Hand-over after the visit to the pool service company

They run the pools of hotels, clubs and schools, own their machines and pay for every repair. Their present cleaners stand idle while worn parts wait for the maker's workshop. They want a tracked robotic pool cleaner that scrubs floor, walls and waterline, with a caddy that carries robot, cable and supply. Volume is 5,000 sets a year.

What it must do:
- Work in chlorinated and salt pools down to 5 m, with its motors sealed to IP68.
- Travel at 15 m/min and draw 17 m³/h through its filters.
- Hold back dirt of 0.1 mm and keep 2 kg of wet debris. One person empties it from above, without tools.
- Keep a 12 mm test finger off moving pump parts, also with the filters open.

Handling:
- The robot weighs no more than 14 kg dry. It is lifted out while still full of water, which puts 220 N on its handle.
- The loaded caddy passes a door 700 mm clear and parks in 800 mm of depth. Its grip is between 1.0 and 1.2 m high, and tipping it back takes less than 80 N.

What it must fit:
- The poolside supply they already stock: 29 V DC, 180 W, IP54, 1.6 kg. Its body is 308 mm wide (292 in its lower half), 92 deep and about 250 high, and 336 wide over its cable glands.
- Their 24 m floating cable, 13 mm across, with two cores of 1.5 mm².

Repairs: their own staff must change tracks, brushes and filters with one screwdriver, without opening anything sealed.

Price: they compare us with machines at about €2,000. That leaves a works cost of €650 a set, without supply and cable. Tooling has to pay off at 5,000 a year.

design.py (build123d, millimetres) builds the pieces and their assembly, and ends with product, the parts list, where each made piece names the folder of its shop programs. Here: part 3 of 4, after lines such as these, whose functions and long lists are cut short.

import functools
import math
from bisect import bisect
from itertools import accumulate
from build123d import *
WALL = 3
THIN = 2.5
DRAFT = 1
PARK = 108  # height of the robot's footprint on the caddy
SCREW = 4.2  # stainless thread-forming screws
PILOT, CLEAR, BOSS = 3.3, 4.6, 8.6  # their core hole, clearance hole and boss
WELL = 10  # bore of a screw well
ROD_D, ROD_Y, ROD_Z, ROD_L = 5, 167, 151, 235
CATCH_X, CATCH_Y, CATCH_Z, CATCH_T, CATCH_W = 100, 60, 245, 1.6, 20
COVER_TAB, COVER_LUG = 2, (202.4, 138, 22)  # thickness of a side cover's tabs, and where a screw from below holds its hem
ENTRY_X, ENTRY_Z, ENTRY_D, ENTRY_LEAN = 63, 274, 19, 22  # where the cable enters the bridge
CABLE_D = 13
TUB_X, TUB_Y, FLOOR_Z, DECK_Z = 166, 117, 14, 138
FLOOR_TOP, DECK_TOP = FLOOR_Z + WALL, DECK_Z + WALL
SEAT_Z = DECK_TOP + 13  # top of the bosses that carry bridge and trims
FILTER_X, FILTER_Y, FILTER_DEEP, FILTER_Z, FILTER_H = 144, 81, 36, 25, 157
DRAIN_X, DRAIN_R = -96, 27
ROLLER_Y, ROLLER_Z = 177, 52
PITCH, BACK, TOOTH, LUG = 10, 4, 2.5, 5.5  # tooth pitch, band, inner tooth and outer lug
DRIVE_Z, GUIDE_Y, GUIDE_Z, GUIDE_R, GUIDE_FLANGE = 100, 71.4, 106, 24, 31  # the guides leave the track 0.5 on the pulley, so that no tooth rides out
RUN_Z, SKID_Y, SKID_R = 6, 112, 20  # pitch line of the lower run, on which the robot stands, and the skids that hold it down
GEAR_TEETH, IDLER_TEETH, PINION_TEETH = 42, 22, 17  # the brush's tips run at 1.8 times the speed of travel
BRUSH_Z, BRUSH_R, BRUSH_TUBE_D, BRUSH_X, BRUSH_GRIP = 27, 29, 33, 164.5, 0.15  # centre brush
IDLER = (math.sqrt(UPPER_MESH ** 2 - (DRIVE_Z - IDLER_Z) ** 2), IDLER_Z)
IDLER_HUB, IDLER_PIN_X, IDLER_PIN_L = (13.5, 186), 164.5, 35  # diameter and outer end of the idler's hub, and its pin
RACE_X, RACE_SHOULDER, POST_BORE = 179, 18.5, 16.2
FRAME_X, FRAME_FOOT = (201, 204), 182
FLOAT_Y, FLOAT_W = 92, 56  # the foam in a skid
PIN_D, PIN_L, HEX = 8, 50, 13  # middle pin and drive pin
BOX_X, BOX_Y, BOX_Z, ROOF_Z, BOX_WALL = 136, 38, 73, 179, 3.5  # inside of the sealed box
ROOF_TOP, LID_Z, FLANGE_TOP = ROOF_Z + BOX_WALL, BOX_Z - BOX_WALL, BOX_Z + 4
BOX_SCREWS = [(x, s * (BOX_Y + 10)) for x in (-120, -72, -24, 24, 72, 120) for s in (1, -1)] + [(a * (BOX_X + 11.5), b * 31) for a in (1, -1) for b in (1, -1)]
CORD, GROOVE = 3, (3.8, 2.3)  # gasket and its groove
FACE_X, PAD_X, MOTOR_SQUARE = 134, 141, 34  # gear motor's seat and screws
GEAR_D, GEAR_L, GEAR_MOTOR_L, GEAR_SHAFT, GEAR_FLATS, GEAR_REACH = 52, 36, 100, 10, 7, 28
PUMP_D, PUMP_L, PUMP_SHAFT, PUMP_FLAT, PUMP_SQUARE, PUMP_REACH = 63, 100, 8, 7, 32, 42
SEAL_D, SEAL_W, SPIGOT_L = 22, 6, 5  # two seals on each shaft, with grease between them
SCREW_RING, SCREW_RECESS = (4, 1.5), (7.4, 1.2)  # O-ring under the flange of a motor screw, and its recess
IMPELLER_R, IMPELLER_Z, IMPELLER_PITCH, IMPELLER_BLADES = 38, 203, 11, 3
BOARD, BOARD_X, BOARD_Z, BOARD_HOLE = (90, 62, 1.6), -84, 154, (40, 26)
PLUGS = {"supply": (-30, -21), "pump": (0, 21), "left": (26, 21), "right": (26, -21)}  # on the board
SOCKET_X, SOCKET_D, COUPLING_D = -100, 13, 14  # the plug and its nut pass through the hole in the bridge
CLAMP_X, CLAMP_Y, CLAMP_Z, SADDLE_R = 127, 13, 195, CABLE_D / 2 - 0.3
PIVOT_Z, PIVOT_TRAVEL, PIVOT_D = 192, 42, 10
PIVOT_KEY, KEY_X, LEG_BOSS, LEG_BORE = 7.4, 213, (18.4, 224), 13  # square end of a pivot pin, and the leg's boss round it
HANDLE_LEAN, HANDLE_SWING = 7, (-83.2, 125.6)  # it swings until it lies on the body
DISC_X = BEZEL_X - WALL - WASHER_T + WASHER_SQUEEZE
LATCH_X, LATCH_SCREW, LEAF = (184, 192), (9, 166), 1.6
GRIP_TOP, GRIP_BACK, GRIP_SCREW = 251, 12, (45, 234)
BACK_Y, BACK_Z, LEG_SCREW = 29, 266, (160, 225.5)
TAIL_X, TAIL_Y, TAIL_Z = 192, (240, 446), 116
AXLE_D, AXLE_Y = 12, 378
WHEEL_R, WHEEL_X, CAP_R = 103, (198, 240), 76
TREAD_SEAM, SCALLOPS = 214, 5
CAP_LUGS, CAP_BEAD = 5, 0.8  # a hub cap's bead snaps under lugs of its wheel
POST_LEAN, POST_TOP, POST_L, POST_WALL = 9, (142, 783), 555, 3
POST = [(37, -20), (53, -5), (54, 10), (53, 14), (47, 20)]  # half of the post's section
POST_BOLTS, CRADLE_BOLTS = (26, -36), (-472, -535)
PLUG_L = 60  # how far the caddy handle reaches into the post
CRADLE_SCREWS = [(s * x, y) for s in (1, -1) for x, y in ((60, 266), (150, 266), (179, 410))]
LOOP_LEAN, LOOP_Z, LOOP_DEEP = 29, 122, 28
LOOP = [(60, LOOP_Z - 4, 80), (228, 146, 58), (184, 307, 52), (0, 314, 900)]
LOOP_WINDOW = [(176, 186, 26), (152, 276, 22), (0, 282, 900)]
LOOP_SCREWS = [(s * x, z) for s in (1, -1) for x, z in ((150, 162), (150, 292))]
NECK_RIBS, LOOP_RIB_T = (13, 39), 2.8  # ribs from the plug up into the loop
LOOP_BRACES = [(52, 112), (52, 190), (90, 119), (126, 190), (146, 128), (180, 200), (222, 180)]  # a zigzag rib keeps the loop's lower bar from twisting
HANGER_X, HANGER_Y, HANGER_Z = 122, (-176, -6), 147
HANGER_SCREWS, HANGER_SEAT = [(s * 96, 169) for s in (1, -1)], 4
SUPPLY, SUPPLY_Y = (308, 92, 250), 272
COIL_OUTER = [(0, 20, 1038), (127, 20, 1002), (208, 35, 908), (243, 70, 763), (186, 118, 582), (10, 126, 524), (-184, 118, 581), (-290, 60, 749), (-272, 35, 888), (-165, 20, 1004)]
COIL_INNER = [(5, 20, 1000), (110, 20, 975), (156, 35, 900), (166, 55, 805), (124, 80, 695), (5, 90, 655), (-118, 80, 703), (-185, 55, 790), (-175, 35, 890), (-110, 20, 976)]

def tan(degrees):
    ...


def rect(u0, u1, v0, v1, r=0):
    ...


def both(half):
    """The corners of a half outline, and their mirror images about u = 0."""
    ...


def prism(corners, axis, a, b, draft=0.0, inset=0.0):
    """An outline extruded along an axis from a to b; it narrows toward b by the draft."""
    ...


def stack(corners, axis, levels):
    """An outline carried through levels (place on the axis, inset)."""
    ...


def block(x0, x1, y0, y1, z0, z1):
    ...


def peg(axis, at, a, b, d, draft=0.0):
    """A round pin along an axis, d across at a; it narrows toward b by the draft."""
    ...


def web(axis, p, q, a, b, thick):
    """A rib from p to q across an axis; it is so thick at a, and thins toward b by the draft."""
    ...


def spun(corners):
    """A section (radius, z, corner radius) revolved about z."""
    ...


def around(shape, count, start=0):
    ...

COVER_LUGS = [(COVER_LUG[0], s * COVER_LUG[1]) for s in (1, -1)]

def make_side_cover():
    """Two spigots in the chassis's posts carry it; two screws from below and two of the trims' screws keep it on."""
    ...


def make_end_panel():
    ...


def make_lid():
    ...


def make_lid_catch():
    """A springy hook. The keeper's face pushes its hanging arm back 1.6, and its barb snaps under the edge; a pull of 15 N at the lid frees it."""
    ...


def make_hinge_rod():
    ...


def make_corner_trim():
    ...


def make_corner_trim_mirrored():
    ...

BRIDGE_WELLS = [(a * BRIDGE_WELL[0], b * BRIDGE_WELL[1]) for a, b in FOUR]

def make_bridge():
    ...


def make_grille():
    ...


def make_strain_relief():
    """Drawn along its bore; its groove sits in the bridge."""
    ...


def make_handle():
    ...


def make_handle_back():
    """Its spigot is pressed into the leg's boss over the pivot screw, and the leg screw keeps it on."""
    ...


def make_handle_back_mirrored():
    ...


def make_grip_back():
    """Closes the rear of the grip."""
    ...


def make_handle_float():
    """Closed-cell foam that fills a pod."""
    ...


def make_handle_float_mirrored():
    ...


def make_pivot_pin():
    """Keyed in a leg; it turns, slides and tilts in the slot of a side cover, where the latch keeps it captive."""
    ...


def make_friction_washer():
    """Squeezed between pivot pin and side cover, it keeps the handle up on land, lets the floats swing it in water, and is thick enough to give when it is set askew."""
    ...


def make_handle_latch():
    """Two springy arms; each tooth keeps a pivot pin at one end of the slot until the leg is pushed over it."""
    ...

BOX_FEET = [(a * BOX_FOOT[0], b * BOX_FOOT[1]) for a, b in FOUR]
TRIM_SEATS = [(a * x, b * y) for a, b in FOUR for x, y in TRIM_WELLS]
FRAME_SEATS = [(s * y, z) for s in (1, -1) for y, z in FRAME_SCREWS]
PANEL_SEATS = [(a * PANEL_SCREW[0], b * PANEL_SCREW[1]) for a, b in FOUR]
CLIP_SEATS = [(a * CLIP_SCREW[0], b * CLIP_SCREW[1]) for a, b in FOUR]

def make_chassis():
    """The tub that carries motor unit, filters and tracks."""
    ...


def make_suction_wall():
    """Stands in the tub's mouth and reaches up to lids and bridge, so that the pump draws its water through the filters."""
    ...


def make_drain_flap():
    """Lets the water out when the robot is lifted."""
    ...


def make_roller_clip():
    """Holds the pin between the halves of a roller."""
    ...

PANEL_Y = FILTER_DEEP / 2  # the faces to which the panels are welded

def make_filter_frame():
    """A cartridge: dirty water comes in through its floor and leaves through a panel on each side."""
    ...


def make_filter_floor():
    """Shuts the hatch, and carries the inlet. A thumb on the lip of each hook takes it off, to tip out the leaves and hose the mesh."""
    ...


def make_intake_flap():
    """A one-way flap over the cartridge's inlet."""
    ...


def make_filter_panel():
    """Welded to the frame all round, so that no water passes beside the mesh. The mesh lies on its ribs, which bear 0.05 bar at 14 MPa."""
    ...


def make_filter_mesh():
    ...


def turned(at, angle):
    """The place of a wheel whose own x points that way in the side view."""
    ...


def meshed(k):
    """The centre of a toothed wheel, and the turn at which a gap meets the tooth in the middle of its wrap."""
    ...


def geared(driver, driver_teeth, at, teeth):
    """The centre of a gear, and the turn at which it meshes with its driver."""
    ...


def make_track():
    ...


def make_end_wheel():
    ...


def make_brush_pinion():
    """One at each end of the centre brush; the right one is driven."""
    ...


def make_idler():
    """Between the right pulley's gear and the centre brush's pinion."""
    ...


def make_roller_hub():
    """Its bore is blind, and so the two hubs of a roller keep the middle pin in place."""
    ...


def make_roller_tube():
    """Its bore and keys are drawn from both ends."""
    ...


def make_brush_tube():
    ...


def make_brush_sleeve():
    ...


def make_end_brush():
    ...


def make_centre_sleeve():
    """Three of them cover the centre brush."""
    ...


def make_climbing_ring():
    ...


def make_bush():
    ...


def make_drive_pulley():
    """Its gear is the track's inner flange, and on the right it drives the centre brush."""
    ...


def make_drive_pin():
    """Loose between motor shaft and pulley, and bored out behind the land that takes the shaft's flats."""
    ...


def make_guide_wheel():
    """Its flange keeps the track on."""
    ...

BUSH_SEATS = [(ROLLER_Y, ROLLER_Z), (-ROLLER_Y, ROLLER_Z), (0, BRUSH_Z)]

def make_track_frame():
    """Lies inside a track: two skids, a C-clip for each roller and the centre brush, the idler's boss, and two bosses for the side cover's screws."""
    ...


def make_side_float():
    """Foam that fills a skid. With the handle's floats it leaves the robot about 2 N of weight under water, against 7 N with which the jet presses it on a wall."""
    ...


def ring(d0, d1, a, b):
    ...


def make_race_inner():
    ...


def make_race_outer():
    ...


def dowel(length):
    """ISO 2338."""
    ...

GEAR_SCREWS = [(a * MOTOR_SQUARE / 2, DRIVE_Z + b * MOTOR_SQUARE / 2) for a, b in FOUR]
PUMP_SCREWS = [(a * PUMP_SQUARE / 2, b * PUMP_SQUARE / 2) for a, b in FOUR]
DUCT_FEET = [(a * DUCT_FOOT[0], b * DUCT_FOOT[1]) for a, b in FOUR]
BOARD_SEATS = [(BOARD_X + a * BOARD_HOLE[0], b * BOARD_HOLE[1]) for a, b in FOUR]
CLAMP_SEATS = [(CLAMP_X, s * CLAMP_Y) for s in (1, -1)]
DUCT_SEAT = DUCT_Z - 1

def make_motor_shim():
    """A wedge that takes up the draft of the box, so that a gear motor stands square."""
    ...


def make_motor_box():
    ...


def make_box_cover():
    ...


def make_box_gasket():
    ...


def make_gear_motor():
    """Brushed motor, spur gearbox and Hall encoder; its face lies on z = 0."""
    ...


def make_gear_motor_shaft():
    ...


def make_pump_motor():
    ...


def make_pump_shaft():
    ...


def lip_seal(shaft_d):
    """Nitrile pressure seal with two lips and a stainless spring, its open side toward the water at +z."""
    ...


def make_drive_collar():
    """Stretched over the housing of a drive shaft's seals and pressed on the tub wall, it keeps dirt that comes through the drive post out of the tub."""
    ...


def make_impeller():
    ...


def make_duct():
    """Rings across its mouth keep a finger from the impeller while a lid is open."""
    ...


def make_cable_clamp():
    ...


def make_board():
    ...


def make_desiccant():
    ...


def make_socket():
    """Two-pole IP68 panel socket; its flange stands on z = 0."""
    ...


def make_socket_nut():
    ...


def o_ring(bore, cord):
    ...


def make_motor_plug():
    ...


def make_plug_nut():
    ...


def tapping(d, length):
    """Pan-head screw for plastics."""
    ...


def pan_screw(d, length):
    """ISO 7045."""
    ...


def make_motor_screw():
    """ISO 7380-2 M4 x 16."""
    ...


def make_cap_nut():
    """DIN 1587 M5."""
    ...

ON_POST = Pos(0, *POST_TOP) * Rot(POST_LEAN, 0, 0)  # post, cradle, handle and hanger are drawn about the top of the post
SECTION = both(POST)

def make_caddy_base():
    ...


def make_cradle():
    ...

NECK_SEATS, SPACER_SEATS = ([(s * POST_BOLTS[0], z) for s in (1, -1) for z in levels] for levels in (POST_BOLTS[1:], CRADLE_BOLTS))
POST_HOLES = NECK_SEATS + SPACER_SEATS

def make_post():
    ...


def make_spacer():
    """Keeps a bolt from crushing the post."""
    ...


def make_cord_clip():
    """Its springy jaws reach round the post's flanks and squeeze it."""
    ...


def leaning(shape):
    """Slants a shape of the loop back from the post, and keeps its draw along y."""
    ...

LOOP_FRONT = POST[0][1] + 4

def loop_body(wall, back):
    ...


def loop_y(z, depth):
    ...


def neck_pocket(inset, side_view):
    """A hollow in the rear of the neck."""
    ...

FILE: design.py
def make_caddy_handle():
    plug, widest = POST_WALL + 0.15, POST[2][1]
    neck = [(-21, 0.33), (widest, 0), (21, 0.12), (21, LOOP_Z - 5), (9.6, LOOP_Z - 4.2), (10.8, LOOP_Z - 2), (-11, LOOP_Z + 7), (-21, LOOP_Z - 3)]
    tip = [(-21, 0.4 - PLUG_L), (widest, -PLUG_L), (21, 0.15 - PLUG_L), (21, 1), (-21, 1)]
    blend = [(POST[1][0] - 1, LOOP_Z - 40), (POST[2][0], LOOP_Z - 3, 20), (POST[2][0] + 26, LOOP_Z + 1.5), (POST[1][0] - 1, LOOP_Z + 1.5)]
    pad = rect(10 - HANGER_X, HANGER_X - 10, HANGER_Z, HANGER_Z + 29, 4)
    pockets = [neck_pocket(inset, [(-21, a + 0.6), (30, a), (30, b), (-21, b - 0.6)]) for inset, a, b in ((plug + WALL, THIN - PLUG_L, 0), (WALL, WALL, 39), (WALL, 41.5, 78))]
    pockets += [neck_pocket(WALL, [(-21, 81.1), (30, 80.5), (30, LOOP_Z + 4.7), (-9, LOOP_Z + 4), (-21, LOOP_Z - 8)])]
    ribs = [web("y", (s * x, -PLUG_L - 2), (s * x, LOOP_WINDOW[0][1] + 4), POST[0][1], 55, LOOP_RIB_T) for x in NECK_RIBS for s in (1, -1)]
    ribs += [web("y", (s * p[0], p[1]), (s * q[0], q[1]), LOOP_FRONT, 62, LOOP_RIB_T) for p, q in zip(LOOP_BRACES, LOOP_BRACES[1:]) for s in (1, -1)]
    rooms = [loop_body(WALL, LOOP_DEEP + 1), prism(pad, "y", HANGER_Y[1] + WALL, loop_y(HANGER_Z + 27, 6), -DRAFT, WALL), *pockets]
    with BuildPart() as handle:
        add(loop_body(0, LOOP_DEEP))
        add([prism(SECTION, "z", -1, LOOP_Z + 12) & prism(neck, "x", -60, 60), prism(SECTION, "z", -PLUG_L - 1, 2, inset=plug) & prism(tip, "x", -60, 60)])
        add([prism([(s * x, *rest) for x, *rest in blend], "y", widest, widest - WALL, DRAFT) for s in (1, -1)])
        add(prism(pad, "y", HANGER_Y[1], loop_y(HANGER_Z + 30, 2), -DRAFT) - leaning(block(-150, 150, LOOP_FRONT + 2, 99, 100, 200)))
        add([room.cut(*ribs) for room in rooms], mode=Mode.SUBTRACT)
        add([peg("y", at, loop_y(at[1], -3), loop_y(at[1], LOOP_DEEP - 5), BOSS + 0.4, 0.6) - leaning(block(-250, 250, -99, LOOP_FRONT + 2, 100, 350)) for at in LOOP_SCREWS])
        add([prism(rect(x - 4.6, x + 4.6, z - 4.4, z + 5.5), "y", HANGER_Y[1] + 1, HANGER_SEAT, 0.6) for x, z in HANGER_SCREWS])
        add([peg("y", at, POST[0][1] + plug + 1, POST[4][1] - plug, 11.6, 0.6) for at in NECK_SEATS])
        holes = [peg("y", at, loop_y(at[1], 5), loop_y(at[1], LOOP_DEEP), PILOT) for at in LOOP_SCREWS] + [peg("y", at, POST[0][1], POST[4][1], 5.4, -0.55) for at in NECK_SEATS]
        add(holes + [peg("y", at, HANGER_Y[1] - 1, HANGER_SEAT + 1, CLEAR) for at in HANGER_SCREWS], mode=Mode.SUBTRACT)
    return handle.part


def make_caddy_handle_back():
    a = LOOP_FRONT + LOOP_DEEP
    with BuildPart() as back:
        add(leaning(prism(both(LOOP), "y", a, a + WALL, DRAFT) - prism(both(LOOP_WINDOW), "y", a, a + WALL, -DRAFT)))
        add([peg("y", at, loop_y(at[1], LOOP_DEEP - 5), loop_y(at[1], LOOP_DEEP + 5), WELL + 4, -DRAFT) - leaning(block(-250, 250, a + 1, 99, 100, 350)) for at in LOOP_SCREWS])
        add([peg("y", at, loop_y(at[1], LOOP_DEEP - 5 + THIN), loop_y(at[1], 50), WELL - 1, -DRAFT) for at in LOOP_SCREWS] + [peg("y", at, 0, 150, CLEAR) for at in LOOP_SCREWS], mode=Mode.SUBTRACT)
    return back.part


def make_hanger():
    """A frame that stands out level from the handle, with a lip that keeps the coil on."""
    front, rear = HANGER_Y

    def z(y, up):
        return HANGER_Z + (rear - y) * tan(POST_LEAN) + up

    def body(wall):
        side_view = [(rear + 5, z(rear + 5, -9 * wall)), (rear + 5, z(rear + 5, 30 - wall)), (front + 42 - wall * 0.6, z(front + 42, 30 - wall), 6),
                     (front + 29 - wall, z(front + 29, 57 - wall), 4 - wall), (front - 15, z(front - 15, 57 - wall)), (front - 15, z(front - 15, -9 * wall))]
        plan = [(HANGER_X - 4, rear + 60), (4 - HANGER_X, rear + 60), (-HANGER_X, front - 5, 44), (HANGER_X, front - 5, 44)]
        window = rect(-HANGER_X + 46, HANGER_X - 46, front + 44, rear - WALL - 1.6, 10)
        frame = prism(side_view, "x", -150, 150) & prism(plan, "z", HANGER_Z - 30, HANGER_Z + 100, 12, wall - 6.4)
        return frame - prism(window, "z", HANGER_Z - 30, HANGER_Z + 100, -2, -wall)
    with BuildPart() as hanger:
        add(body(0))
        add(body(WALL) & prism(rect(-150, 150, -250, rear - WALL + 0.5), "z", HANGER_Z - 30, HANGER_Z + 100, 0.6), mode=Mode.SUBTRACT)
        add(block(-150, 150, rear, rear + 40, 100, 260), mode=Mode.SUBTRACT)
        add(prism(both([(84, HANGER_Z), (75, z(front, 9), 4)]), "y", front - 10, front + 36), mode=Mode.SUBTRACT)
        for x, level in HANGER_SCREWS:  # a boss in each arm
            side_view = [(rear - 1, level - 5), (rear - 19, level - 5), (rear - 19.2, z(rear - 19.2, 28)), (rear - 1, z(rear - 1, 28))]
            add(prism(side_view, "x", x - 5, x + 5) & prism(both([(BOSS / 2 - 0.1, -BOSS / 2, BOSS / 2 - 0.5), (BOSS / 2 + 0.1, 15)]), "y", rear, rear - 20).translate((x, 0, level)))
            add([peg("y", (x, level), rear + 1, rear - 16.5, PILOT), prism(rect(x - 2.2, x + 2.2, rear - 16.5, rear + 2), "z", level + 4, level + 15, -2)], mode=Mode.SUBTRACT)
    return hanger.part


WEB_X = WHEEL_X[1] - 16  # outer face of a wheel's web


def cap_windows(top):
    """The steel that reaches through a wheel's web, under its lugs."""
    return around(ring(2 * CAP_R - 9, 2 * CAP_R, WEB_X - WALL - 1, top) & block(0, 99, -6, 6, 0, 300), CAP_LUGS)


def make_caddy_wheel():
    (a, b), r = WHEEL_X, WHEEL_R
    section = [(AXLE_D / 2 + 0.15, a), (AXLE_D / 2 + 2.8, a), (AXLE_D / 2 + 3.1, WEB_X - WALL), (CAP_R + WALL, WEB_X - WALL), (CAP_R + WALL + 0.3, b - WALL), (r - WALL - 0.9, b - WALL - 1.5, 3), (r - WALL - 0.45, a),
               (r - 0.7, a), (r - 0.5, TREAD_SEAM - 2), (r - 0.02, TREAD_SEAM - 1.7), (r, TREAD_SEAM), (r - 0.02, TREAD_SEAM + 1.7), (r - 0.5, TREAD_SEAM + 2),
               (r - 0.8, b - 1.5, 6), (CAP_R + 0.3, b, 1.5), (CAP_R, WEB_X), (AXLE_D / 2 + 0.15, WEB_X)]
    rib = prism([(AXLE_D / 2 + 2, a + 2), (r - 2, a + 8), (r - 2, b - 6), (r - 4.5, b - 3), (CAP_R + 2, b - 2), (CAP_R + 2, WEB_X - 1), (AXLE_D / 2 + 2, WEB_X - 1)], "y", -2, 2) & prism(rect(0, 110, -1.1, 1.1), "z", b, a, 0.6)
    with BuildPart() as wheel:
        add(spun(section))
        add(around(rib, 10, 18))
        lug = spun([(CAP_R + 1, WEB_X + 2), (CAP_R - 1.1, WEB_X + 2), (CAP_R - 1.05, WEB_X + 2.8), (CAP_R + 0.1, WEB_X + 7), (CAP_R + 1, WEB_X + 7)])
        add(around(lug & prism(rect(60, 90, -6, 6), "z", WEB_X + 2, WEB_X + 7, DRAFT), CAP_LUGS))
        add([*cap_windows(WEB_X + 2), *around(peg("x", (0, a - 48), r - 10, r + 1, 106), SCALLOPS)], mode=Mode.SUBTRACT)
    return wheel.part


def make_hub_cap():
    top, r = WHEEL_X[1] - 2, CAP_R - 0.4 - CAP_BEAD
    pocket = [(31, -8, 4), (63, -30, 6), (71, 0, 60), (63, 30, 6), (31, 8, 4)]
    with BuildPart() as cap:
        add(spun([(0, top + 1), (22, top + 1, 2), (25, top - 2), (27, top), (r - 0.2, top - 1, 2), (r, WEB_X + 1.9), (r + CAP_BEAD - 0.05, WEB_X + 1.9), (r + CAP_BEAD, WEB_X), (r - THIN, WEB_X), (r - THIN - 0.3, top - 1 - THIN), (28, top - THIN), (25, top - 2 - THIN), (21, top + 1 - THIN), (0, top + 1 - THIN)]))
        add(around(prism(pocket, "z", top - 2, WEB_X + 1, 12, -2), 5, 36))
        add(around(prism(pocket, "z", top + 2, WEB_X + 1 + THIN, 12, -0.5), 5, 36), mode=Mode.SUBTRACT)
        add(peg("z", (0, 0), WEB_X, top + 2, 11), mode=Mode.SUBTRACT)
    return cap.part


AXLE_L, AXLE_LEAD = 2 * (WEB_X + 6), 1


def make_axle():
    with BuildPart() as axle:
        Cylinder(AXLE_D / 2, AXLE_L)
        chamfer(axle.edges().filter_by(GeomType.CIRCLE), AXLE_LEAD)
    return axle.part


def make_axle_clip():
    """Push-on retainer."""
    with BuildPart() as clip:
        add(spun([(AXLE_D / 2 - 0.02, 2), (8.5, 0), (11.5, 0), (11.5, 0.4), (8.6, 0.4), (AXLE_D / 2 - 0.02, 2.5)]))
    return clip.part


def make_supply():
    """The poolside supply, with its carrying handle."""
    w, d, h = SUPPLY
    front_view = both([(w / 2 - 8, 0, 8), (w / 2 - 8, h * 0.55), (w / 2, h * 0.58), (w / 2 - 4, h * 0.86, 30), (0, h + 6, 300)])
    with BuildPart() as supply:
        add(stack(front_view, "y", [(0, 5), (5, 0), (d - 5, 0), (d, 5)]))
        add(prism(rect(-55, 55, h - 48, h - 20, 10), "y", -1, d + 1), mode=Mode.SUBTRACT)
        add([prism(rect(*span, h * 0.6, h * 0.76, 8), "y", d + 1, d - 1.5) for span in ((-75, 45), (51, 91))], mode=Mode.SUBTRACT)
        add([prism(rect(61, 81, h * 0.64, h * 0.72, 3), "y", d - 1.5, d - 0.3), *(peg("y", (x, h * 0.625), d - 1.5, d - 0.7, 7) for x in (-20, -55))])  # its switch and timer keys
        add(prism(rect(-65, 35, h * 0.655, h * 0.725, 2), "y", d, d - 2), mode=Mode.SUBTRACT)
        add([peg("x", (d / 2, h * 0.76), s * (w / 2 - 6), s * (w / 2 + 14), 26) for s in (1, -1)])
    return supply.part


# ================================================================ fittings of the floating cable, drawn along it
def make_cable_float():
    """Two shells, snapped together round the cable along a stepped seam."""
    section = [(CABLE_D / 2, -30), (12, -30), (30, 0, 34), (12, 30), (CABLE_D / 2, 30)]
    seam = [block(-30, 30, -0.3, 0.3, s * 12, s * 31) for s in (1, -1)] + [block(-30, 30, 0, 9, s * 12 - 0.3, s * 12 + 0.3) for s in (1, -1)] + [block(-30, 30, 8.7, 9.3, -12, 12)]
    with BuildPart() as body:
        add(spun(section))
        add(seam, mode=Mode.SUBTRACT)
        add(spun([section[0], *((r - 0.8, *rest) for r, *rest in section[1:-1]), section[-1]]))
    return body.part


def make_swivel_body():
    with BuildPart() as body:
        add(spun([(0, 0), (13, 0, 2), (14, 16), (17, 20), (17, 30), (16, 31), (16, 118), (8.05, 118), (8.05, 60), (0, 60)]))
        add(around(block(12, 15.6, -1.5, 1.5, 1, 15), 8))
    return body.part


def make_swivel_rotor():
    with BuildPart() as rotor:
        add(spun([(0, 60.1), (8, 60.1), (8, 118.2), (17, 118.2), (17, 130), (14, 134), (13, 150, 2), (0, 150)]))
        add(around(block(12, 15.6, -1.5, 1.5, 135, 149), 8))
    return rotor.part

def make_mains_plug():
    """Moulded on the supply's cord."""
    with BuildPart() as plug:
        add(spun([(0, 0), (6, 0), (8, 22), (17, 36, 6), (18.5, 44), (18.5, 62, 1), (0, 62)]))
        add([peg("z", (x, 0), 62, 81, 4.8) for x in (-9.5, 9.5)])
    return plug.part


def make_supply_plug():
    ribs = [corner for k in range(4) for r in [8.5 + k] for corner in ((r, 2 + 8 * k), (r, 7 + 8 * k), (r - 1.5, 7 + 8 * k), (r - 1.5, 10 + 8 * k))]
    with BuildPart() as plug:
        add(spun([(0, 2), *ribs, (12.5, 34), (15, 72), (17.5, 73), (17.5, 94, 2), (13, 94), (13, 106), (10.5, 106), (10.5, 96), (0, 96)]))
        add(around(block(17, 19, -1.5, 1.5, 75, 91), 12))
    return plug.part


# ================================================================ assembly
ROBOT = Pos(0, 0, PARK)
HALF_TURN = Rot(0, 0, 180)
SIDES = [ROBOT, ROBOT * HALF_TURN]  # right and left, or rear and front
ON_HANDLE = ROBOT * Pos(0, -PIVOT_TRAVEL, PIVOT_Z) * Rot(-HANDLE_LEAN, 0, 0)
ALONG_X = Rot(0, 90, 0)
X, Y, Z = (1, 0, 0), (0, 1, 0), (0, 0, 1)
NX, NY, NZ = (-1, 0, 0), (0, -1, 0), (0, 0, -1)


def facing(point, way):
    """A place at a point, with its z along a way."""
    return Location(Plane(point, z_dir=way))


ROLLER_HALVES = [side * turned(*meshed(k)) for side in SIDES for k in (0, 4)]  # right rear, right front, left front, left rear
PULLEYS = [side * turned(*meshed(2)) for side in SIDES]
GUIDES = [side * Pos(0, s * GUIDE_Y, GUIDE_Z) * ALONG_X for side in SIDES for s in (1, -1)]
RACES = PULLEYS + GUIDES
IDLER_TURN = geared(meshed(2), GEAR_TEETH, IDLER, IDLER_TEETH)
IDLER_GEAR, BRUSH = (ROBOT * turned(*place) for place in (IDLER_TURN, geared(IDLER_TURN, IDLER_TEETH, (0, BRUSH_Z), PINION_TEETH)))
BUSHES = [side * Pos(0, y, z) * ALONG_X for side in SIDES for y, z in BUSH_SEATS]
FILTERS = [side * Pos(0, FILTER_Y, FILTER_Z + WALL) for side in SIDES]
PANELS = [place * Pos(0, s * PANEL_Y, FILTER_H / 2) * Rot(-90 * s, 0, 0) for place in FILTERS for s in (1, -1)]
MOTOR_SEATS = [side * facing((PAD_X, *at), X) for side in SIDES for at in GEAR_SCREWS] + [ROBOT * Pos(*at, ROOF_TOP) for at in PUMP_SCREWS]
CADDY_WHEELS = [Pos(0, AXLE_Y, WHEEL_R) * turn * ALONG_X for turn in (Rot(), HALF_TURN)]
SOCKET = ROBOT * Pos(SOCKET_X, 0, ROOF_TOP)
RELIEF = ROBOT * Pos(ENTRY_X, 0, ENTRY_Z) * Rot(0, -ENTRY_LEAN, 0)
CABLE_FLOAT = facing((-128, -4, 1046), (0.88, 0.1, 0.46))
SWIVEL = facing((4, 62, 1064), (0.94, 0.03, -0.34))
SUPPLY_PLUG = facing((-252, -8, 951), (-0.55, 0, -0.83))
MAINS_PLUG = facing((70, SUPPLY_Y + SUPPLY[1] + 26, TAIL_Z + WALL + 18.5), NX)
SEAL_SEATS = [SPIGOT_L + k * SEAL_W for k in range(2)]

if __name__ == "__main__":
    screw_13, screw_16, screw_25 = (tapping(SCREW, length) for length in (13, 16, 25))
    side_cover, end_panel, lid, catch, rod = make_side_cover(), make_end_panel(), make_lid(), make_lid_catch(), make_hinge_rod()
    trim, trim_mirrored, pivot_pin, latch = make_corner_trim(), make_corner_trim_mirrored(), make_pivot_pin(), make_handle_latch()
    drain_flap, clip, middle_pin, friction_washer, pivot_washer = make_drain_flap(), make_roller_clip(), dowel(PIN_L), make_friction_washer(), ring(4.3, 12, 0, 1)
    filter_frame, filter_floor, intake_flap, filter_panel, filter_mesh = make_filter_frame(), make_filter_floor(), make_intake_flap(), make_filter_panel(), make_filter_mesh()
    track, track_frame, side_float, bush = make_track(), make_track_frame(), make_side_float(), make_bush()
    end_wheel, roller_tube, roller_hub, sleeve = make_end_wheel(), make_roller_tube(), make_roller_hub(), make_brush_sleeve()
    end_brush, climbing_ring, centre_sleeve, pinion = make_end_brush(), make_climbing_ring(), make_centre_sleeve(), make_brush_pinion()
    pulley, drive_pin, guide_wheel, race_inner, race_outer = make_drive_pulley(), make_drive_pin(), make_guide_wheel(), make_race_inner(), make_race_outer()
    gear_motor, gear_shaft, motor_screw, screw_ring = make_gear_motor(), make_gear_motor_shaft(), make_motor_screw(), o_ring(*SCREW_RING)
    drive_seal, pump_seal, drive_collar = lip_seal(GEAR_SHAFT), lip_seal(PUMP_SHAFT), make_drive_collar()
    shim, spacer, wheel, hub_cap, axle_clip, cap_nut = make_motor_shim(), make_spacer(), make_caddy_wheel(), make_hub_cap(), make_axle_clip(), make_cap_nut()
    board_screw, neck_bolt, cradle_bolt = tapping(2.9, 9.5), pan_screw(5, 45), pan_screw(5, 50)
    assembly = Compound(children=[
        Pos() * make_caddy_base(),  # Caddy base-1
        ON_POST * make_cradle(),  # Caddy cradle-1
        *[Pos(*at, TAIL_Z + WALL) * screw_16 for at in CRADLE_SCREWS],  # Cradle screw
        ON_POST * make_post(),  # Caddy post-1
        *[ON_POST * facing((x, POST[4][1], z), NY) * spacer for x, z in SPACER_SEATS],  # Post spacer
        ON_POST * make_cord_clip(),  # Cord clip-1
        ON_POST * make_caddy_handle(),  # Caddy handle-1
        ON_POST * make_caddy_handle_back(),  # Caddy handle back-1
        *[ON_POST * facing((x, loop_y(z, LOOP_DEEP - 5 + THIN), z), Y) * screw_16 for x, z in LOOP_SCREWS],  # Caddy handle screw
        ON_POST * make_hanger(),  # Cable hanger-1
        *[ON_POST * facing((x, HANGER_SEAT, z), Y) * screw_25 for x, z in HANGER_SCREWS],  # Hanger screw
        *[ON_POST * facing((x, POST[0][1], z), NY) * neck_bolt for x, z in NECK_SEATS],  # Neck bolt
        *[ON_POST * facing((x, POST[0][1], z), NY) * cradle_bolt for x, z in SPACER_SEATS],  # Post bolt
        *[ON_POST * facing((x, POST[4][1] + WALL * (z != POST_BOLTS[1]), z), Y) * cap_nut for x, z in POST_HOLES],  # Cap nut
        Pos(0, AXLE_Y, WHEEL_R) * ALONG_X * make_axle(),  # Caddy axle-1
        *[place * wheel for place in CADDY_WHEELS],  # Caddy wheel
        *[place * hub_cap for place in CADDY_WHEELS],  # Hub cap
        *[place * Pos(0, 0, WEB_X + 0.3) * axle_clip for place in CADDY_WHEELS],  # Axle clip
        Pos(0, SUPPLY_Y, TAIL_Z + WALL) * make_supply(),  # Power supply-1
        MAINS_PLUG * make_mains_plug(),  # Mains plug-1
        CABLE_FLOAT * make_cable_float(),  # Cable float-1
        SWIVEL * make_swivel_body(),  # Swivel body-1
        SWIVEL * make_swivel_rotor(),  # Swivel rotor-1
        SUPPLY_PLUG * make_supply_plug(),  # Supply plug-1
        ROBOT * make_chassis(),  # Chassis-1
        *[side * Pos(DRAIN_X, FILTER_Y, FLOOR_Z) * drain_flap for side in SIDES],  # Drain flap
        *[side * clip for side in SIDES],  # Roller clip
        *[ROBOT * facing((*at, FLOOR_Z - WALL), NZ) * screw_13 for at in CLIP_SEATS],  # Clip screw
        *[side * Pos(-PIN_L / 2, ROLLER_Y, ROLLER_Z) * ALONG_X * middle_pin for side in SIDES],  # Middle pin
        ROBOT * make_motor_box(),  # Motor box-1
        ROBOT * make_box_cover(),  # Motor box cover-1
        ROBOT * Pos(0, 0, BOX_Z + GROOVE[1] / 2) * make_box_gasket(),  # Box gasket-1
        *[ROBOT * Pos(*at, FLANGE_TOP) * screw_16 for at in BOX_SCREWS],  # Box screw
        *[ROBOT * Pos(*at, FLANGE_TOP) * screw_25 for at in BOX_FEET],  # Unit screw
        *[side * shim for side in SIDES],  # Motor shim
        *[side * Pos(FACE_X, 0, DRIVE_Z) * ALONG_X * gear_motor for side in SIDES],  # Drive gear motor
        *[place * Pos(0, 0, FACE_X) * gear_shaft for place in PULLEYS],  # Drive motor shaft
        *[side * Pos(FACE_X + x, 0, DRIVE_Z) * ALONG_X * drive_seal for side in SIDES for x in SEAL_SEATS],  # Drive shaft seal
        *[side * Pos(0, 0, DRIVE_Z) * ALONG_X * drive_collar for side in SIDES],  # Drive collar
        ROBOT * Pos(0, 0, ROOF_Z) * make_pump_motor(),  # Pump motor-1
        ROBOT * Pos(0, 0, ROOF_Z) * make_pump_shaft(),  # Pump motor shaft-1
        *[ROBOT * Pos(0, 0, ROOF_Z + z) * pump_seal for z in SEAL_SEATS],  # Pump shaft seal
        *[place * Pos(0, 0, -SCREW_RECESS[1] / 2) * screw_ring for place in MOTOR_SEATS],  # Screw O-ring
        *[place * motor_screw for place in MOTOR_SEATS],  # Motor screw
        ROBOT * Pos(BOARD_X, 0, BOARD_Z + BOARD[2]) * Rot(180, 0, 0) * make_board(),  # Control board-1
        *[ROBOT * facing((*at, BOARD_Z), NZ) * board_screw for at in BOARD_SEATS],  # Board screw
        ROBOT * Pos(-BOARD_X, 0, ROOF_Z) * make_desiccant(),  # Desiccant-1
        SOCKET * make_socket(),  # Cable socket-1
        SOCKET * Pos(0, 0, -BOX_WALL) * make_socket_nut(),  # Socket nut-1
        SOCKET * Pos(0, 0, 0.6) * o_ring(14, 1.5),  # Socket O-ring-1
        SOCKET * make_motor_plug(),  # Motor plug-1
        SOCKET * make_plug_nut(),  # Plug nut-1
        ROBOT * Pos(CLAMP_X, 0, 0) * make_cable_clamp(),  # Cable clamp-1
        *[ROBOT * Pos(*at, CLAMP_Z + 1.5 + WALL) * screw_16 for at in CLAMP_SEATS],  # Clamp screw
        ROBOT * make_impeller(),  # Impeller-1
        ROBOT * Pos(0, 0, ROOF_Z + PUMP_REACH + 3.2) * pan_screw(4, 12),  # Impeller screw-1
        ROBOT * make_duct(),  # Impeller duct-1
        *[ROBOT * Pos(*at, DUCT_SEAT + THIN) * screw_16 for at in DUCT_FEET],  # Duct screw
        ROBOT * make_grille(),  # Outlet grille-1
        *[place * drive_pin for place in PULLEYS],  # Drive pin
        *[place * pulley for place in PULLEYS],  # Drive pulley
        *[place * guide_wheel for place in GUIDES],  # Guide wheel
        *[place * Pos(0, 0, RACE_X) * race_inner for place in RACES],  # Bearing inner ring
        *[place * Pos(0, 0, RACE_X) * race_outer for place in RACES],  # Bearing outer ring
        *[side * track for side in SIDES],  # Track
        *[side * track_frame for side in SIDES],  # Track frame
        *[side * facing((FRAME_FOOT + THIN, *at), X) * screw_16 for side in SIDES for at in FRAME_SEATS],  # Frame screw
        *[side * Pos(0, y, 0) * side_float for side in SIDES for y in (0, -2 * FLOAT_Y)],  # Side float
        *[place * bush for place in BUSHES],  # Bush
        *[place * end_wheel for place in ROLLER_HALVES],  # End wheel
        *[place * roller_tube for place in ROLLER_HALVES],  # Roller tube
        *[place * roller_hub for place in ROLLER_HALVES],  # Roller hub
        *[place * sleeve for place in ROLLER_HALVES],  # Brush sleeve
        *[place * climbing_ring for place in ROLLER_HALVES],  # Climbing ring
        *[place * end_brush for place in ROLLER_HALVES],  # End brush
        BRUSH * make_brush_tube(),  # Centre brush tube-1
        *[BRUSH * turn * pinion for turn in (Rot(), Rot(180, 0, 0))],  # Centre brush pinion
        IDLER_GEAR * make_idler(),  # Idler gear-1
        IDLER_GEAR * Pos(0, 0, IDLER_PIN_X) * dowel(IDLER_PIN_L),  # Idler pin-1
        *[BRUSH * Pos(0, 0, k * 2 * BRUSH_X / 3) * centre_sleeve for k in (-1, 0, 1)],  # Centre brush sleeve
        *[side * side_cover for side in SIDES],  # Side cover
        *[side * facing((*at, COVER_LUG[2] - COVER_TAB), NZ) * screw_13 for side in SIDES for at in COVER_LUGS],  # Cover screw
        *[side * end_panel for side in SIDES],  # End panel
        *[ROBOT * Pos(*at, DECK_TOP + THIN) * screw_16 for at in PANEL_SEATS],  # Panel screw
        ROBOT * make_suction_wall(),  # Suction wall-1
        ROBOT * make_bridge(),  # Bridge-1
        *[side * trim for side in SIDES],  # Corner trim
        *[side * trim_mirrored for side in SIDES],  # Corner trim mirrored
        *[ROBOT * Pos(*at, SEAT_Z + THIN) * screw_16 for at in BRIDGE_WELLS + TRIM_SEATS],  # Deck screw
        RELIEF * make_strain_relief(),  # Strain relief-1
        *[side * Pos(0, ROD_Y, ROD_Z) * ALONG_X * rod for side in SIDES],  # Hinge rod
        *[side * lid for side in SIDES],  # Filter lid
        *[side * Pos(CATCH_X, CATCH_Y, CATCH_Z) * catch for side in SIDES],  # Lid catch
        *[side * facing((CATCH_X, CATCH_Y, CATCH_Z - CATCH_T), NZ) * screw_13 for side in SIDES],  # Catch screw
        *[place * filter_frame for place in FILTERS],  # Filter frame
        *[place * filter_floor for place in FILTERS],  # Filter floor
        *[place * intake_flap for place in FILTERS],  # Intake flap
        *[place * filter_panel for place in PANELS],  # Filter panel
        *[place * filter_mesh for place in PANELS],  # Filter mesh
        *[side * latch for side in SIDES],  # Handle latch
        *[side * facing((LATCH_X[0], s * LATCH_SCREW[0], LATCH_SCREW[1]), NX) * screw_13 for side in SIDES for s in (1, -1)],  # Latch screw
        ON_HANDLE * make_handle(),  # Handle-1
        ON_HANDLE * make_handle_back(),  # Handle back-1
        ON_HANDLE * make_handle_back_mirrored(),  # Handle back mirrored-1
        ON_HANDLE * make_handle_float(),  # Handle float-1
        ON_HANDLE * make_handle_float_mirrored(),  # Handle float mirrored-1
        ON_HANDLE * make_grip_back(),  # Grip back-1
        *[ON_HANDLE * facing((s * GRIP_SCREW[0], GRIP_BACK + 4 + THIN, GRIP_SCREW[1]), Y) * screw_16 for s in (1, -1)],  # Grip screw
        *[ON_HANDLE * facing((s * LEG_SCREW[1], 0, LEG_SCREW[0]), (-s, 0, 0)) * screw_16 for s in (1, -1)],  # Leg screw
        *[ON_HANDLE * turn * pivot_pin for turn in (Rot(), HALF_TURN)],  # Pivot pin
        *[ON_HANDLE * facing((s * DISC_X, 0, 0), (s, 0, 0)) * friction_washer for s in (1, -1)],  # Friction washer
        *[ON_HANDLE * facing((s * KEY_X, 0, 0), (s, 0, 0)) * pivot_washer for s in (1, -1)],  # Pivot washer
        *[ON_HANDLE * facing((s * (KEY_X + 1), 0, 0), (s, 0, 0)) * screw_16 for s in (1, -1)],  # Pivot screw
    ])

    # ============================================================ product
    def each(name, count=1):
        return [f"{name}-{k + 1}" for k in range(count)]

    def numbered(k, *names):
        return [f"{name}-{k}" for name in names]

    def made(name, material, finish, **more):
        return {name: {"folder": name.lower().replace(" ", "_"), "material": material, "finish": finish, **more}}

    def bought(name, what, **more):
        return {name: {"bought": what, **more}}

    def unit(name, what, material, finish, grams, **more):
        return bought(name, what, material=material, finish=finish, grams=grams, **more)

    def tapped(d, pitch, seats, top, depth):
        return [{"male": False, "d": d, "pitch": pitch, "from": [*seat, top], "to": [*seat, top - depth]} for seat in seats]

    def at(place, *point):
        return list((place * Pos(*point)).position)

    def along(place, *way):
        return list((place * Pos(*way)).position - place.position)

    def put(copies, way=None, travel=30, **more):
        copies = [copies] if isinstance(copies, str) else copies
        return {"put": copies, **({"from": list(way), "travel": travel} if way else {}), **more}

    def group(name, *steps):
        return {"group": name, "steps": list(steps)}

    def hinge(name, place, way=Z, on="robot", **more):
        return {"name": name, "type": "hinge", "on": on, "moves": name, "at": at(place, 0, 0, 0), "axis": list(way), **more}

    def lead(d, finish, body, points, first, last, ends=()):
        """A cable through points; it leaves the first and reaches the last along the ways given. Its ends may lie on other bodies."""
        start, end = ends or (body, body)
        points = [Vector(p) for p in points]
        ways = [Vector(first), *((b - a).normalized() + (c - b).normalized() for a, b, c in zip(points, points[1:], points[2:])), Vector(last)]
        return {"d": d, "finish": finish, "through": [[on, list(p), list(way.normalized())] for on, p, way in zip([start, *[body] * (len(points) - 2), end], points, ways)]}

    def inside(d, finish, points, first, last):
        return lead(d, finish, "robot", [(x, y, z + PARK) for x, y, z in points], first, last)

    YELLOW, DARK, BLACK, CREAM = "#fbbd08 plastic", "#44464b plastic", "#1d1d1f plastic", "#e9e4d2 plastic"
    WHITE, PALE, GREY, STONE, BLUE = "#f3f2ee plastic", "#dedcd8 plastic", "#6e767e plastic", "#d2cec6 plastic", "#1488d0 plastic"
    ACETAL, STEEL = "acetal (POM)", "stainless steel 316"
    GEAR_MOTOR = "gear motor 52 mm, 24 V 30 W, 60 rpm 3 N m, with Hall encoder"
    PUMP_MOTOR = "DC motor 63 x 100, 24 V 70 W, 2800 rpm 0.24 N m, ball bearings"
    SLIP_RING = "cable swivel with two-pole slip ring, 30 V 8 A, IP68"
    RACE_NAME = "plastic ball bearing 6004, 20 x 42 x 12, acetal rings, balls of 316, runs in water"
    SEAL_NAME = "twin-lip pressure shaft seal {} x 22 x 6, NBR, spring of 316, 1 bar at 3000 rpm"
    SCREWS = {13: ["Catch screw", "Cover screw", "Clip screw", "Latch screw"], 25: ["Unit screw", "Hanger screw"],
              16: ["Cradle screw", "Caddy handle screw", "Box screw", "Clamp screw", "Duct screw", "Frame screw", "Panel screw", "Deck screw", "Grip screw", "Leg screw", "Pivot screw"]}
    pieces = {
        **made("Caddy base", "PP", GREY), **made("Caddy cradle", "PP", GREY), **made("Caddy post", "PVC", STONE), **made("Caddy handle", "PP", GREY),
        **made("Caddy handle back", "PP", GREY), **made("Cable hanger", "PP", STONE), **made("Cord clip", "PP", GREY), **made("Caddy axle", STEEL, STEEL),
        **made("Post spacer", STEEL, STEEL), **made("Caddy wheel", "PP", "#6a6866 plastic"), **made("Hub cap", "PP", "#a3abb6 plastic"),
        **made("Chassis", "ABS", CREAM), **made("Drain flap", "rubber EPDM", "grey rubber"), **made("Roller clip", ACETAL, WHITE),
        **made("Motor box", "PBT-GF30", BLACK), **made("Motor box cover", "PBT-GF30", BLACK), **made("Motor shim", "PBT-GF30", BLACK), **made("Drive collar", "rubber EPDM", "black rubber"), **made("Control board", "FR4", "green"),
        **made("Cable clamp", ACETAL, WHITE), **made("Impeller", "PA6-GF30", CREAM), **made("Impeller duct", "ABS", BLACK), **made("Outlet grille", "ASA", BLACK),
        **made("Drive pin", STEEL, STEEL), **made("Drive pulley", ACETAL, WHITE), **made("Guide wheel", ACETAL, WHITE), **made("Track", "TPU", PALE),
        **made("Track frame", "ABS", CREAM), **made("Side float", "foam", "white foam"), **made("Bush", "PA6", WHITE), **made("End wheel", ACETAL, WHITE),
        **made("Roller tube", "PVC", PALE), **made("Roller hub", ACETAL, PALE), **made("Brush sleeve", "TPE", PALE), **made("Climbing ring", "foam", "white foam"),
        **made("End brush", "TPE", PALE), **made("Centre brush tube", "PVC", PALE), **made("Centre brush pinion", ACETAL, WHITE),
        **made("Idler gear", "PA6", WHITE), **made("Centre brush sleeve", "TPE", PALE), **made("Filter floor", "PP", DARK), **made("Suction wall", "ABS", CREAM),
        **made("Side cover", "ASA", YELLOW), **made("End panel", "ASA", YELLOW), **made("Bridge", "ASA", DARK), **made("Corner trim", "ASA", DARK),
        **made("Corner trim mirrored", "ASA", DARK), **made("Strain relief", "TPU", BLACK), **made("Hinge rod", STEEL, STEEL), **made("Filter lid", "ASA", YELLOW),
        **made("Lid catch", ACETAL, WHITE, flexible=True), **made("Filter frame", "PP", DARK), **made("Intake flap", "rubber EPDM", "grey rubber"),
        **made("Filter panel", "PP", DARK), **made("Handle latch", ACETAL, DARK, flexible=True), **made("Handle", "ASA", YELLOW), **made("Handle back", "ASA", DARK),
        **made("Handle back mirrored", "ASA", DARK), **made("Handle float", "foam", "white foam"), **made("Handle float mirrored", "foam", "white foam"),
        **made("Grip back", "ASA", YELLOW), **made("Pivot pin", ACETAL, YELLOW), **made("Friction washer", "rubber EPDM", "black rubber"),
        **{name: {"bought": f"TAPPING {SCREW}x{length}", "finish": STEEL} for length, names in SCREWS.items() for name in names},
        # Motor and impeller screws carry a thread-locking patch; the bolts of the post go together with thread locker.
        **bought("Board screw", "TAPPING 2.9x9.5"), **bought("Impeller screw", "ISO7045 M4x12", finish=STEEL),
        **bought("Neck bolt", "ISO7045 M5x45", finish=STEEL), **bought("Post bolt", "ISO7045 M5x50", finish=STEEL),
        **bought("Cap nut", "DIN1587 M5", finish=STEEL), **bought("Middle pin", "ISO2338 8x50", finish=STEEL), **bought("Idler pin", "ISO2338 8x35", finish=STEEL),
        **bought("Socket O-ring", "ORING 14x1.5"), **bought("Screw O-ring", "ORING 4x1.5"),
        **unit("Motor screw", "flanged button head screw ISO 7380-2 M4 x 16, A4", STEEL, STEEL, 2.3, threads=[{"male": True, "d": 4, "pitch": 0.7, "from": [0, 0, 0], "to": [0, 0, -16]}]),
        **unit("Pivot washer", "large washer ISO 7093 M4, 12 x 1, A4", STEEL, STEEL, 0.8),
        **unit("Bearing inner ring", RACE_NAME, ACETAL, WHITE, 4), **unit("Bearing outer ring", RACE_NAME, ACETAL, WHITE, 19),
        **unit("Box gasket", "O-ring 220 x 3, NBR", "rubber NBR", "black rubber", 6),
        **unit("Drive shaft seal", SEAL_NAME.format(GEAR_SHAFT), "rubber NBR", "black rubber", 4),
        **unit("Pump shaft seal", SEAL_NAME.format(PUMP_SHAFT), "rubber NBR", "black rubber", 4),
        **unit("Drive gear motor", GEAR_MOTOR, "mild steel S235", "zinc steel", 720, threads=tapped(4, 0.7, [(u, v - DRIVE_Z) for u, v in GEAR_SCREWS], 0, 11)),
        **unit("Drive motor shaft", GEAR_MOTOR, STEEL, STEEL, 29),
        **unit("Pump motor", PUMP_MOTOR, "mild steel S235", "zinc steel", 1100, threads=tapped(4, 0.7, PUMP_SCREWS, 0, 14)),
        **unit("Pump motor shaft", PUMP_MOTOR, STEEL, STEEL, 47, threads=tapped(4, 0.7, [(0, 0)], PUMP_REACH, 12)),
        **unit("Desiccant", "silica gel sachet 10 g, self-adhesive", "paper", "#c9a56b paint", 11),
        **unit("Cable socket", "panel socket M13, two poles, 30 V 10 A, IP68", "PA6", BLACK, 7, threads=[
            {"male": True, "d": SOCKET_D, "pitch": 1, "from": [0, 0, 0], "to": [0, 0, -12]}, {"male": True, "d": COUPLING_D, "pitch": 1, "from": [0, 0, 4], "to": [0, 0, 16]}]),
        **unit("Socket nut", "lock nut M13 x 1, nylon", "PA6", BLACK, 1, threads=tapped(SOCKET_D, 1, [(0, 0)], 0, 5)),
        **unit("Motor plug", "moulded-on cable plug, two poles, 30 V 10 A, IP68", "PA6", BLACK, 4),
        **unit("Plug nut", "coupling nut M14 x 1 of the cable plug", "PA6", WHITE, 2, threads=tapped(COUPLING_D, 1, [(0, 0)], 18, 11)),
        **unit("Filter mesh", "woven PP filter mesh 70 micron, cut to size", "PP", "white fabric", 6, flexible=True),
        **unit("Axle clip", "push-on retainer for 12 mm shaft", "stainless spring steel 301", STEEL, 1),
        **unit("Power supply", "poolside switch-mode supply, 100-250 V in, 29 V 180 W out, IP54, with timer and switch", "ABS", "#dfe1e0 plastic", 1600),
        **unit("Mains plug", "moulded mains plug", "PVC", BLACK, 45),
        **unit("Cable float", "cable float 50 x 60 for 13 mm cable", "HDPE", "#4b8df0 plastic", 25),
        **unit("Swivel body", SLIP_RING, ACETAL, WHITE, 110), **unit("Swivel rotor", SLIP_RING, ACETAL, WHITE, 50),
        **unit("Supply plug", "keyed locking plug, two poles, 30 V 10 A, IP67", "PA6", BLACK, 55),
    }

    TRACKS = {1: "right track", 2: "left track"}
    OUTWARD = {1: X, 2: NX}
    INWARD = {1: NX, 2: X}
    HALVES = {1: "right rear roller", 2: "right front roller", 3: "left front roller", 4: "left rear roller"}
    GUIDE_NAMES = {1: "right rear guide", 2: "right front guide", 3: "left front guide", 4: "left rear guide"}
    ENDS = {1: "rear", 2: "front"}
    FITTINGS = {"Supply plug": SUPPLY_PLUG, "Cable float": CABLE_FLOAT, "Swivel body": SWIVEL, "Mains plug": MAINS_PLUG}
    ROLLER = ("Roller tube", "End wheel", "Roller hub", "Brush sleeve", "Climbing ring", "End brush")
    ROBOT_COPIES = {
        "Chassis": 1, "Drain flap": 2, "Roller clip": 2, "Clip screw": 4, "Middle pin": 2, "Motor box": 1, "Motor box cover": 1,
        "Box gasket": 1, "Box screw": len(BOX_SCREWS), "Unit screw": 4, "Motor shim": 2, "Drive gear motor": 2, "Drive shaft seal": 4, "Drive collar": 2, "Pump motor": 1, "Pump shaft seal": 2, "Idler pin": 1,
        "Screw O-ring": 12, "Motor screw": 12, "Control board": 1, "Board screw": 4, "Desiccant": 1, "Cable socket": 1, "Socket nut": 1, "Socket O-ring": 1,
        "Motor plug": 1, "Plug nut": 1, "Cable clamp": 1, "Clamp screw": 2, "Impeller duct": 1, "Duct screw": 4, "Outlet grille": 1, "Bearing inner ring": 6,
        "Track": 2, "Track frame": 2, "Frame screw": 8, "Side float": 4, "Bush": 6, "Side cover": 2, "Cover screw": 4, "End panel": 2, "Panel screw": 4, "Bridge": 1,
        "Suction wall": 1, "Corner trim": 2, "Corner trim mirrored": 2, "Deck screw": 12, "Strain relief": 1, "Hinge rod": 2, "Handle latch": 2, "Latch screw": 4}

    def side_of(k):
        """The side of the kth of four."""
        return (k + 1) // 2

    def pair(name, k, count=2):
        """The kth set of so many copies."""
        return each(name, k * count)[-count:]

    bodies = {
        "caddy": ["Caddy base-1"],
        "robot": [copy for name, count in ROBOT_COPIES.items() for copy in each(name, count)],
        **{name: numbered(k, "Drive motor shaft", "Drive pin", "Drive pulley", "Bearing outer ring") for k, name in TRACKS.items()},
        **{name: [f"Guide wheel-{k}", f"Bearing outer ring-{k + 2}"] for k, name in GUIDE_NAMES.items()},
        **{name: numbered(k, *ROLLER) for k, name in HALVES.items()},
        "idler": ["Idler gear-1"],
        "centre brush": ["Centre brush tube-1", *each("Centre brush pinion", 2), *each("Centre brush sleeve", 3)],
        "impeller": numbered(1, "Pump motor shaft", "Impeller", "Impeller screw"),
        "handle": numbered(1, "Handle", "Handle back", "Handle back mirrored", "Handle float", "Handle float mirrored", "Grip back")
        + [copy for k in (1, 2) for copy in numbered(k, "Grip screw", "Leg screw", "Pivot pin", "Friction washer", "Pivot washer", "Pivot screw")],
        **{f"{end} lid": numbered(k, "Filter lid", "Lid catch", "Catch screw") for k, end in ENDS.items()},
        **{f"{end} filter": [f"Filter frame-{k}", *pair("Filter panel", k), *pair("Filter mesh", k)] for k, end in ENDS.items()},
        **{f"{end} floor": numbered(k, "Filter floor", "Intake flap") for k, end in ENDS.items()},
        **{f"caddy wheel {k}": numbered(k, "Caddy wheel", "Hub cap") for k in (1, 2)},
        **{name.lower(): each(name) for name in [*FITTINGS, "Swivel rotor"]},
    }

    # Sleeves and climbing rings are stretched over their tubes
    joins = [["Power supply-1", "Caddy cradle-1", "rests"], ["Cord clip-1", "Caddy post-1", "press"], ["Desiccant-1", "Motor box-1", "glue"], ["Strain relief-1", "Bridge-1", "snap"], ["Idler pin-1", "Track frame-1", "press"],
             *([copy, "Handle-1", "press"] for copy in numbered(1, "Handle back", "Handle back mirrored")),
             *([copy, "Motor box-1", "press"] for copy in each("Pump shaft seal", 2) + each("Drive shaft seal", 4) + each("Drive collar", 2)),
             *([copy, "Centre brush tube-1", "press"] for copy in each("Centre brush pinion", 2) + each("Centre brush sleeve", 3))]
    for k in (1, 2):
        joins += [[f"Axle clip-{k}", "Caddy axle-1", "press"], [f"Drain flap-{k}", "Chassis-1", "snap"], [*numbered(k, "Hub cap", "Caddy wheel"), "snap"],
                  [*numbered(k, "Middle pin", "Roller clip"), "snap"], [*numbered(k, "Bearing outer ring", "Drive pulley"), "press"],
                  [*numbered(k, "Intake flap", "Filter floor"), "snap"],
                  *([copy, f"Track frame-{k}", "snap"] for copy in pair("Bush", k, 3)), *([f"Hinge rod-{k}", copy, "snap"] for copy in each("Side cover", 2))]
    for k in range(1, 5):
        joins += [[f"Post spacer-{k}", "Caddy post-1", "press"], [f"Bearing outer ring-{k + 2}", f"Guide wheel-{k}", "press"], [f"Filter panel-{k}", f"Filter frame-{side_of(k)}", "weld"],
                  [*numbered(k, "Filter mesh", "Filter panel"), "weld"], *([*numbered(k, name, "Roller tube"), "press"] for name in ROLLER[1:])]

    LID_OPEN, FLAP_OPEN, FILTER_LIFT, HOOK_OPEN, FLOOR_DROP, CIRCLE, LIFT, CLEAR_OF_CADDY = 95, 60, 228, 7, 26, 900, 20, 34
    HOOKS = {"right": 1, "left": -1}
    ON_FLOOR = BACK / 2 + LUG - 0.1 - RUN_Z - PARK
    joints = [
        # The robot only lies on its caddy and goes where its tracks take it
        {"name": "robot", "type": "turn-slide", "on": "caddy", "moves": "robot", "at": [CIRCLE, 0, 0], "axis": list(Z), "range": {"slide": [ON_FLOOR, LIFT], "turn": [0, 70]},
         "after": {"robot.slide": LIFT, "robot.turn": CLEAR_OF_CADDY}, "loose": True},
        *(hinge(name, PULLEYS[k - 1], X) for k, name in TRACKS.items()),
        *(hinge(name, GUIDES[k - 1], X) for k, name in GUIDE_NAMES.items()),
        *(hinge(name, ROLLER_HALVES[k - 1], X) for k, name in HALVES.items()),
        hinge("idler", IDLER_GEAR, X), hinge("centre brush", BRUSH, X),
        hinge("impeller", ROBOT * Pos(0, 0, IMPELLER_Z)),
        {**hinge("handle", ON_HANDLE, Y), "type": "turn-slide", "about": list(X), "range": {"slide": [0, 2 * PIVOT_TRAVEL], "turn": list(HANDLE_SWING)}, "holds_by": ["Friction washer-1", "Side cover-1"]},
        *(hinge(f"{end} lid", SIDES[k - 1] * Pos(0, ROD_Y, ROD_Z), INWARD[k], range=[0, LID_OPEN], holds_by=[f"Lid catch-{k}", "Bridge-1"]) for k, end in ENDS.items()),
        *({**hinge(f"{end} filter", FILTERS[k - 1]), "type": "slide", "range": [0, FILTER_LIFT], "comes_out": True, "holds_by": "hand", "after": {f"{end} lid": LID_OPEN}} for k, end in ENDS.items()),
        *({**hinge(f"{end} floor", FILTERS[k - 1], NZ, on=f"{end} filter"), "type": "slide", "range": [0, FLOOR_DROP], "comes_out": True, "holds_by": numbered(k, "Filter floor", "Filter frame"),
           "after": {f"{end} lid": LID_OPEN, f"{end} filter": FILTER_LIFT, **{f"{end} {hook} hook": HOOK_OPEN for hook in HOOKS}}} for k, end in ENDS.items()),
        *(hinge(f"caddy wheel {k}", CADDY_WHEELS[k - 1], X, on="caddy") for k in (1, 2)),
        *({**hinge(name.lower(), place, along(place, *Z), on="caddy"), "type": "hinge" if "float" in name else "ball", "slack": True} for name, place in FITTINGS.items()),  # they hang or lie on their cables
        hinge("swivel rotor", SWIVEL, along(SWIVEL, *Z), on="swivel body"),
    ]

    def belted(name, wheel, side, **more):
        return {"follows": name, "drive": TRACKS[side], "between": [wheel, f"Drive pulley-{side}"], "belt": f"Track-{side}", **more}

    couples = [*(belted(name, f"End wheel-{k}", side_of(k)) for k, name in HALVES.items()),
               *(belted(name, f"Guide wheel-{k}", side_of(k), crossed=True) for k, name in GUIDE_NAMES.items()),
               {"follows": "idler", "drive": TRACKS[1], "ratio": -GEAR_TEETH / IDLER_TEETH, "between": ["Idler gear-1", "Drive pulley-1"]},
               {"follows": "centre brush", "drive": "idler", "ratio": -IDLER_TEETH / PINION_TEETH, "between": ["Centre brush pinion-1", "Idler gear-1"]}]

    # The floating cable, 24 m: from the supply plug into the coil, from its last turn over float and swivel, and down into the robot.
    TURNS, LAYERS = 15, 3
    coil = []

    for k in range(1, TURNS * len(COIL_OUTER) - 1):
        turn, step = divmod(k, len(COIL_OUTER))
        ring_no, layer = divmod(turn, LAYERS)
        share = 1 - ring_no / (TURNS // LAYERS - 1) + 0.06 * math.sin(1.9 * turn + 2 * math.pi * step / len(COIL_OUTER)) * (0 < ring_no < TURNS // LAYERS - 1)
        coil.append(Vector(COIL_OUTER[step]) * (1 - share) + Vector(COIL_INNER[step]) * share + Vector(0, (CABLE_D + 1) * (layer - 1), 0))
    coiled = lead(CABLE_D, BLUE, "caddy", [at(SUPPLY_PLUG, 0, 0, 2), (-208, -12, 992), (-120, -10, 1012), (5, 0, 1002), *coil, (-226, 14, 975), *(at(CABLE_FLOAT, 0, 0, z) for z in (-40, -30, 30, 36))],
                  along(SUPPLY_PLUG, *NZ), along(CABLE_FLOAT, *Z), ("supply plug", "caddy"))
    floating = lead(CABLE_D, BLUE, "caddy", [at(SWIVEL, 0, 0, 150), (214, 68, 915), (240, 100, 763), (170, 140, 610), (60, 136, 570), (5, 112, 515), (-2, 55, 490)],
                    along(SWIVEL, *Z), (0.2, -0.9, -0.3), ("swivel rotor", "caddy"))
    floating["through"] += [["robot", at(RELIEF, 0, 0, z), along(RELIEF, *NZ)] for z in (61, -6)] + [["robot", at(ROBOT, CLAMP_X + x, 0, CLAMP_Z), list(X)] for x in (-8, 10)]

    def plug_at(name, aside=0):
        return BOARD_X + PLUGS[name][0] + aside, PLUGS[name][1], BOARD_Z - 11
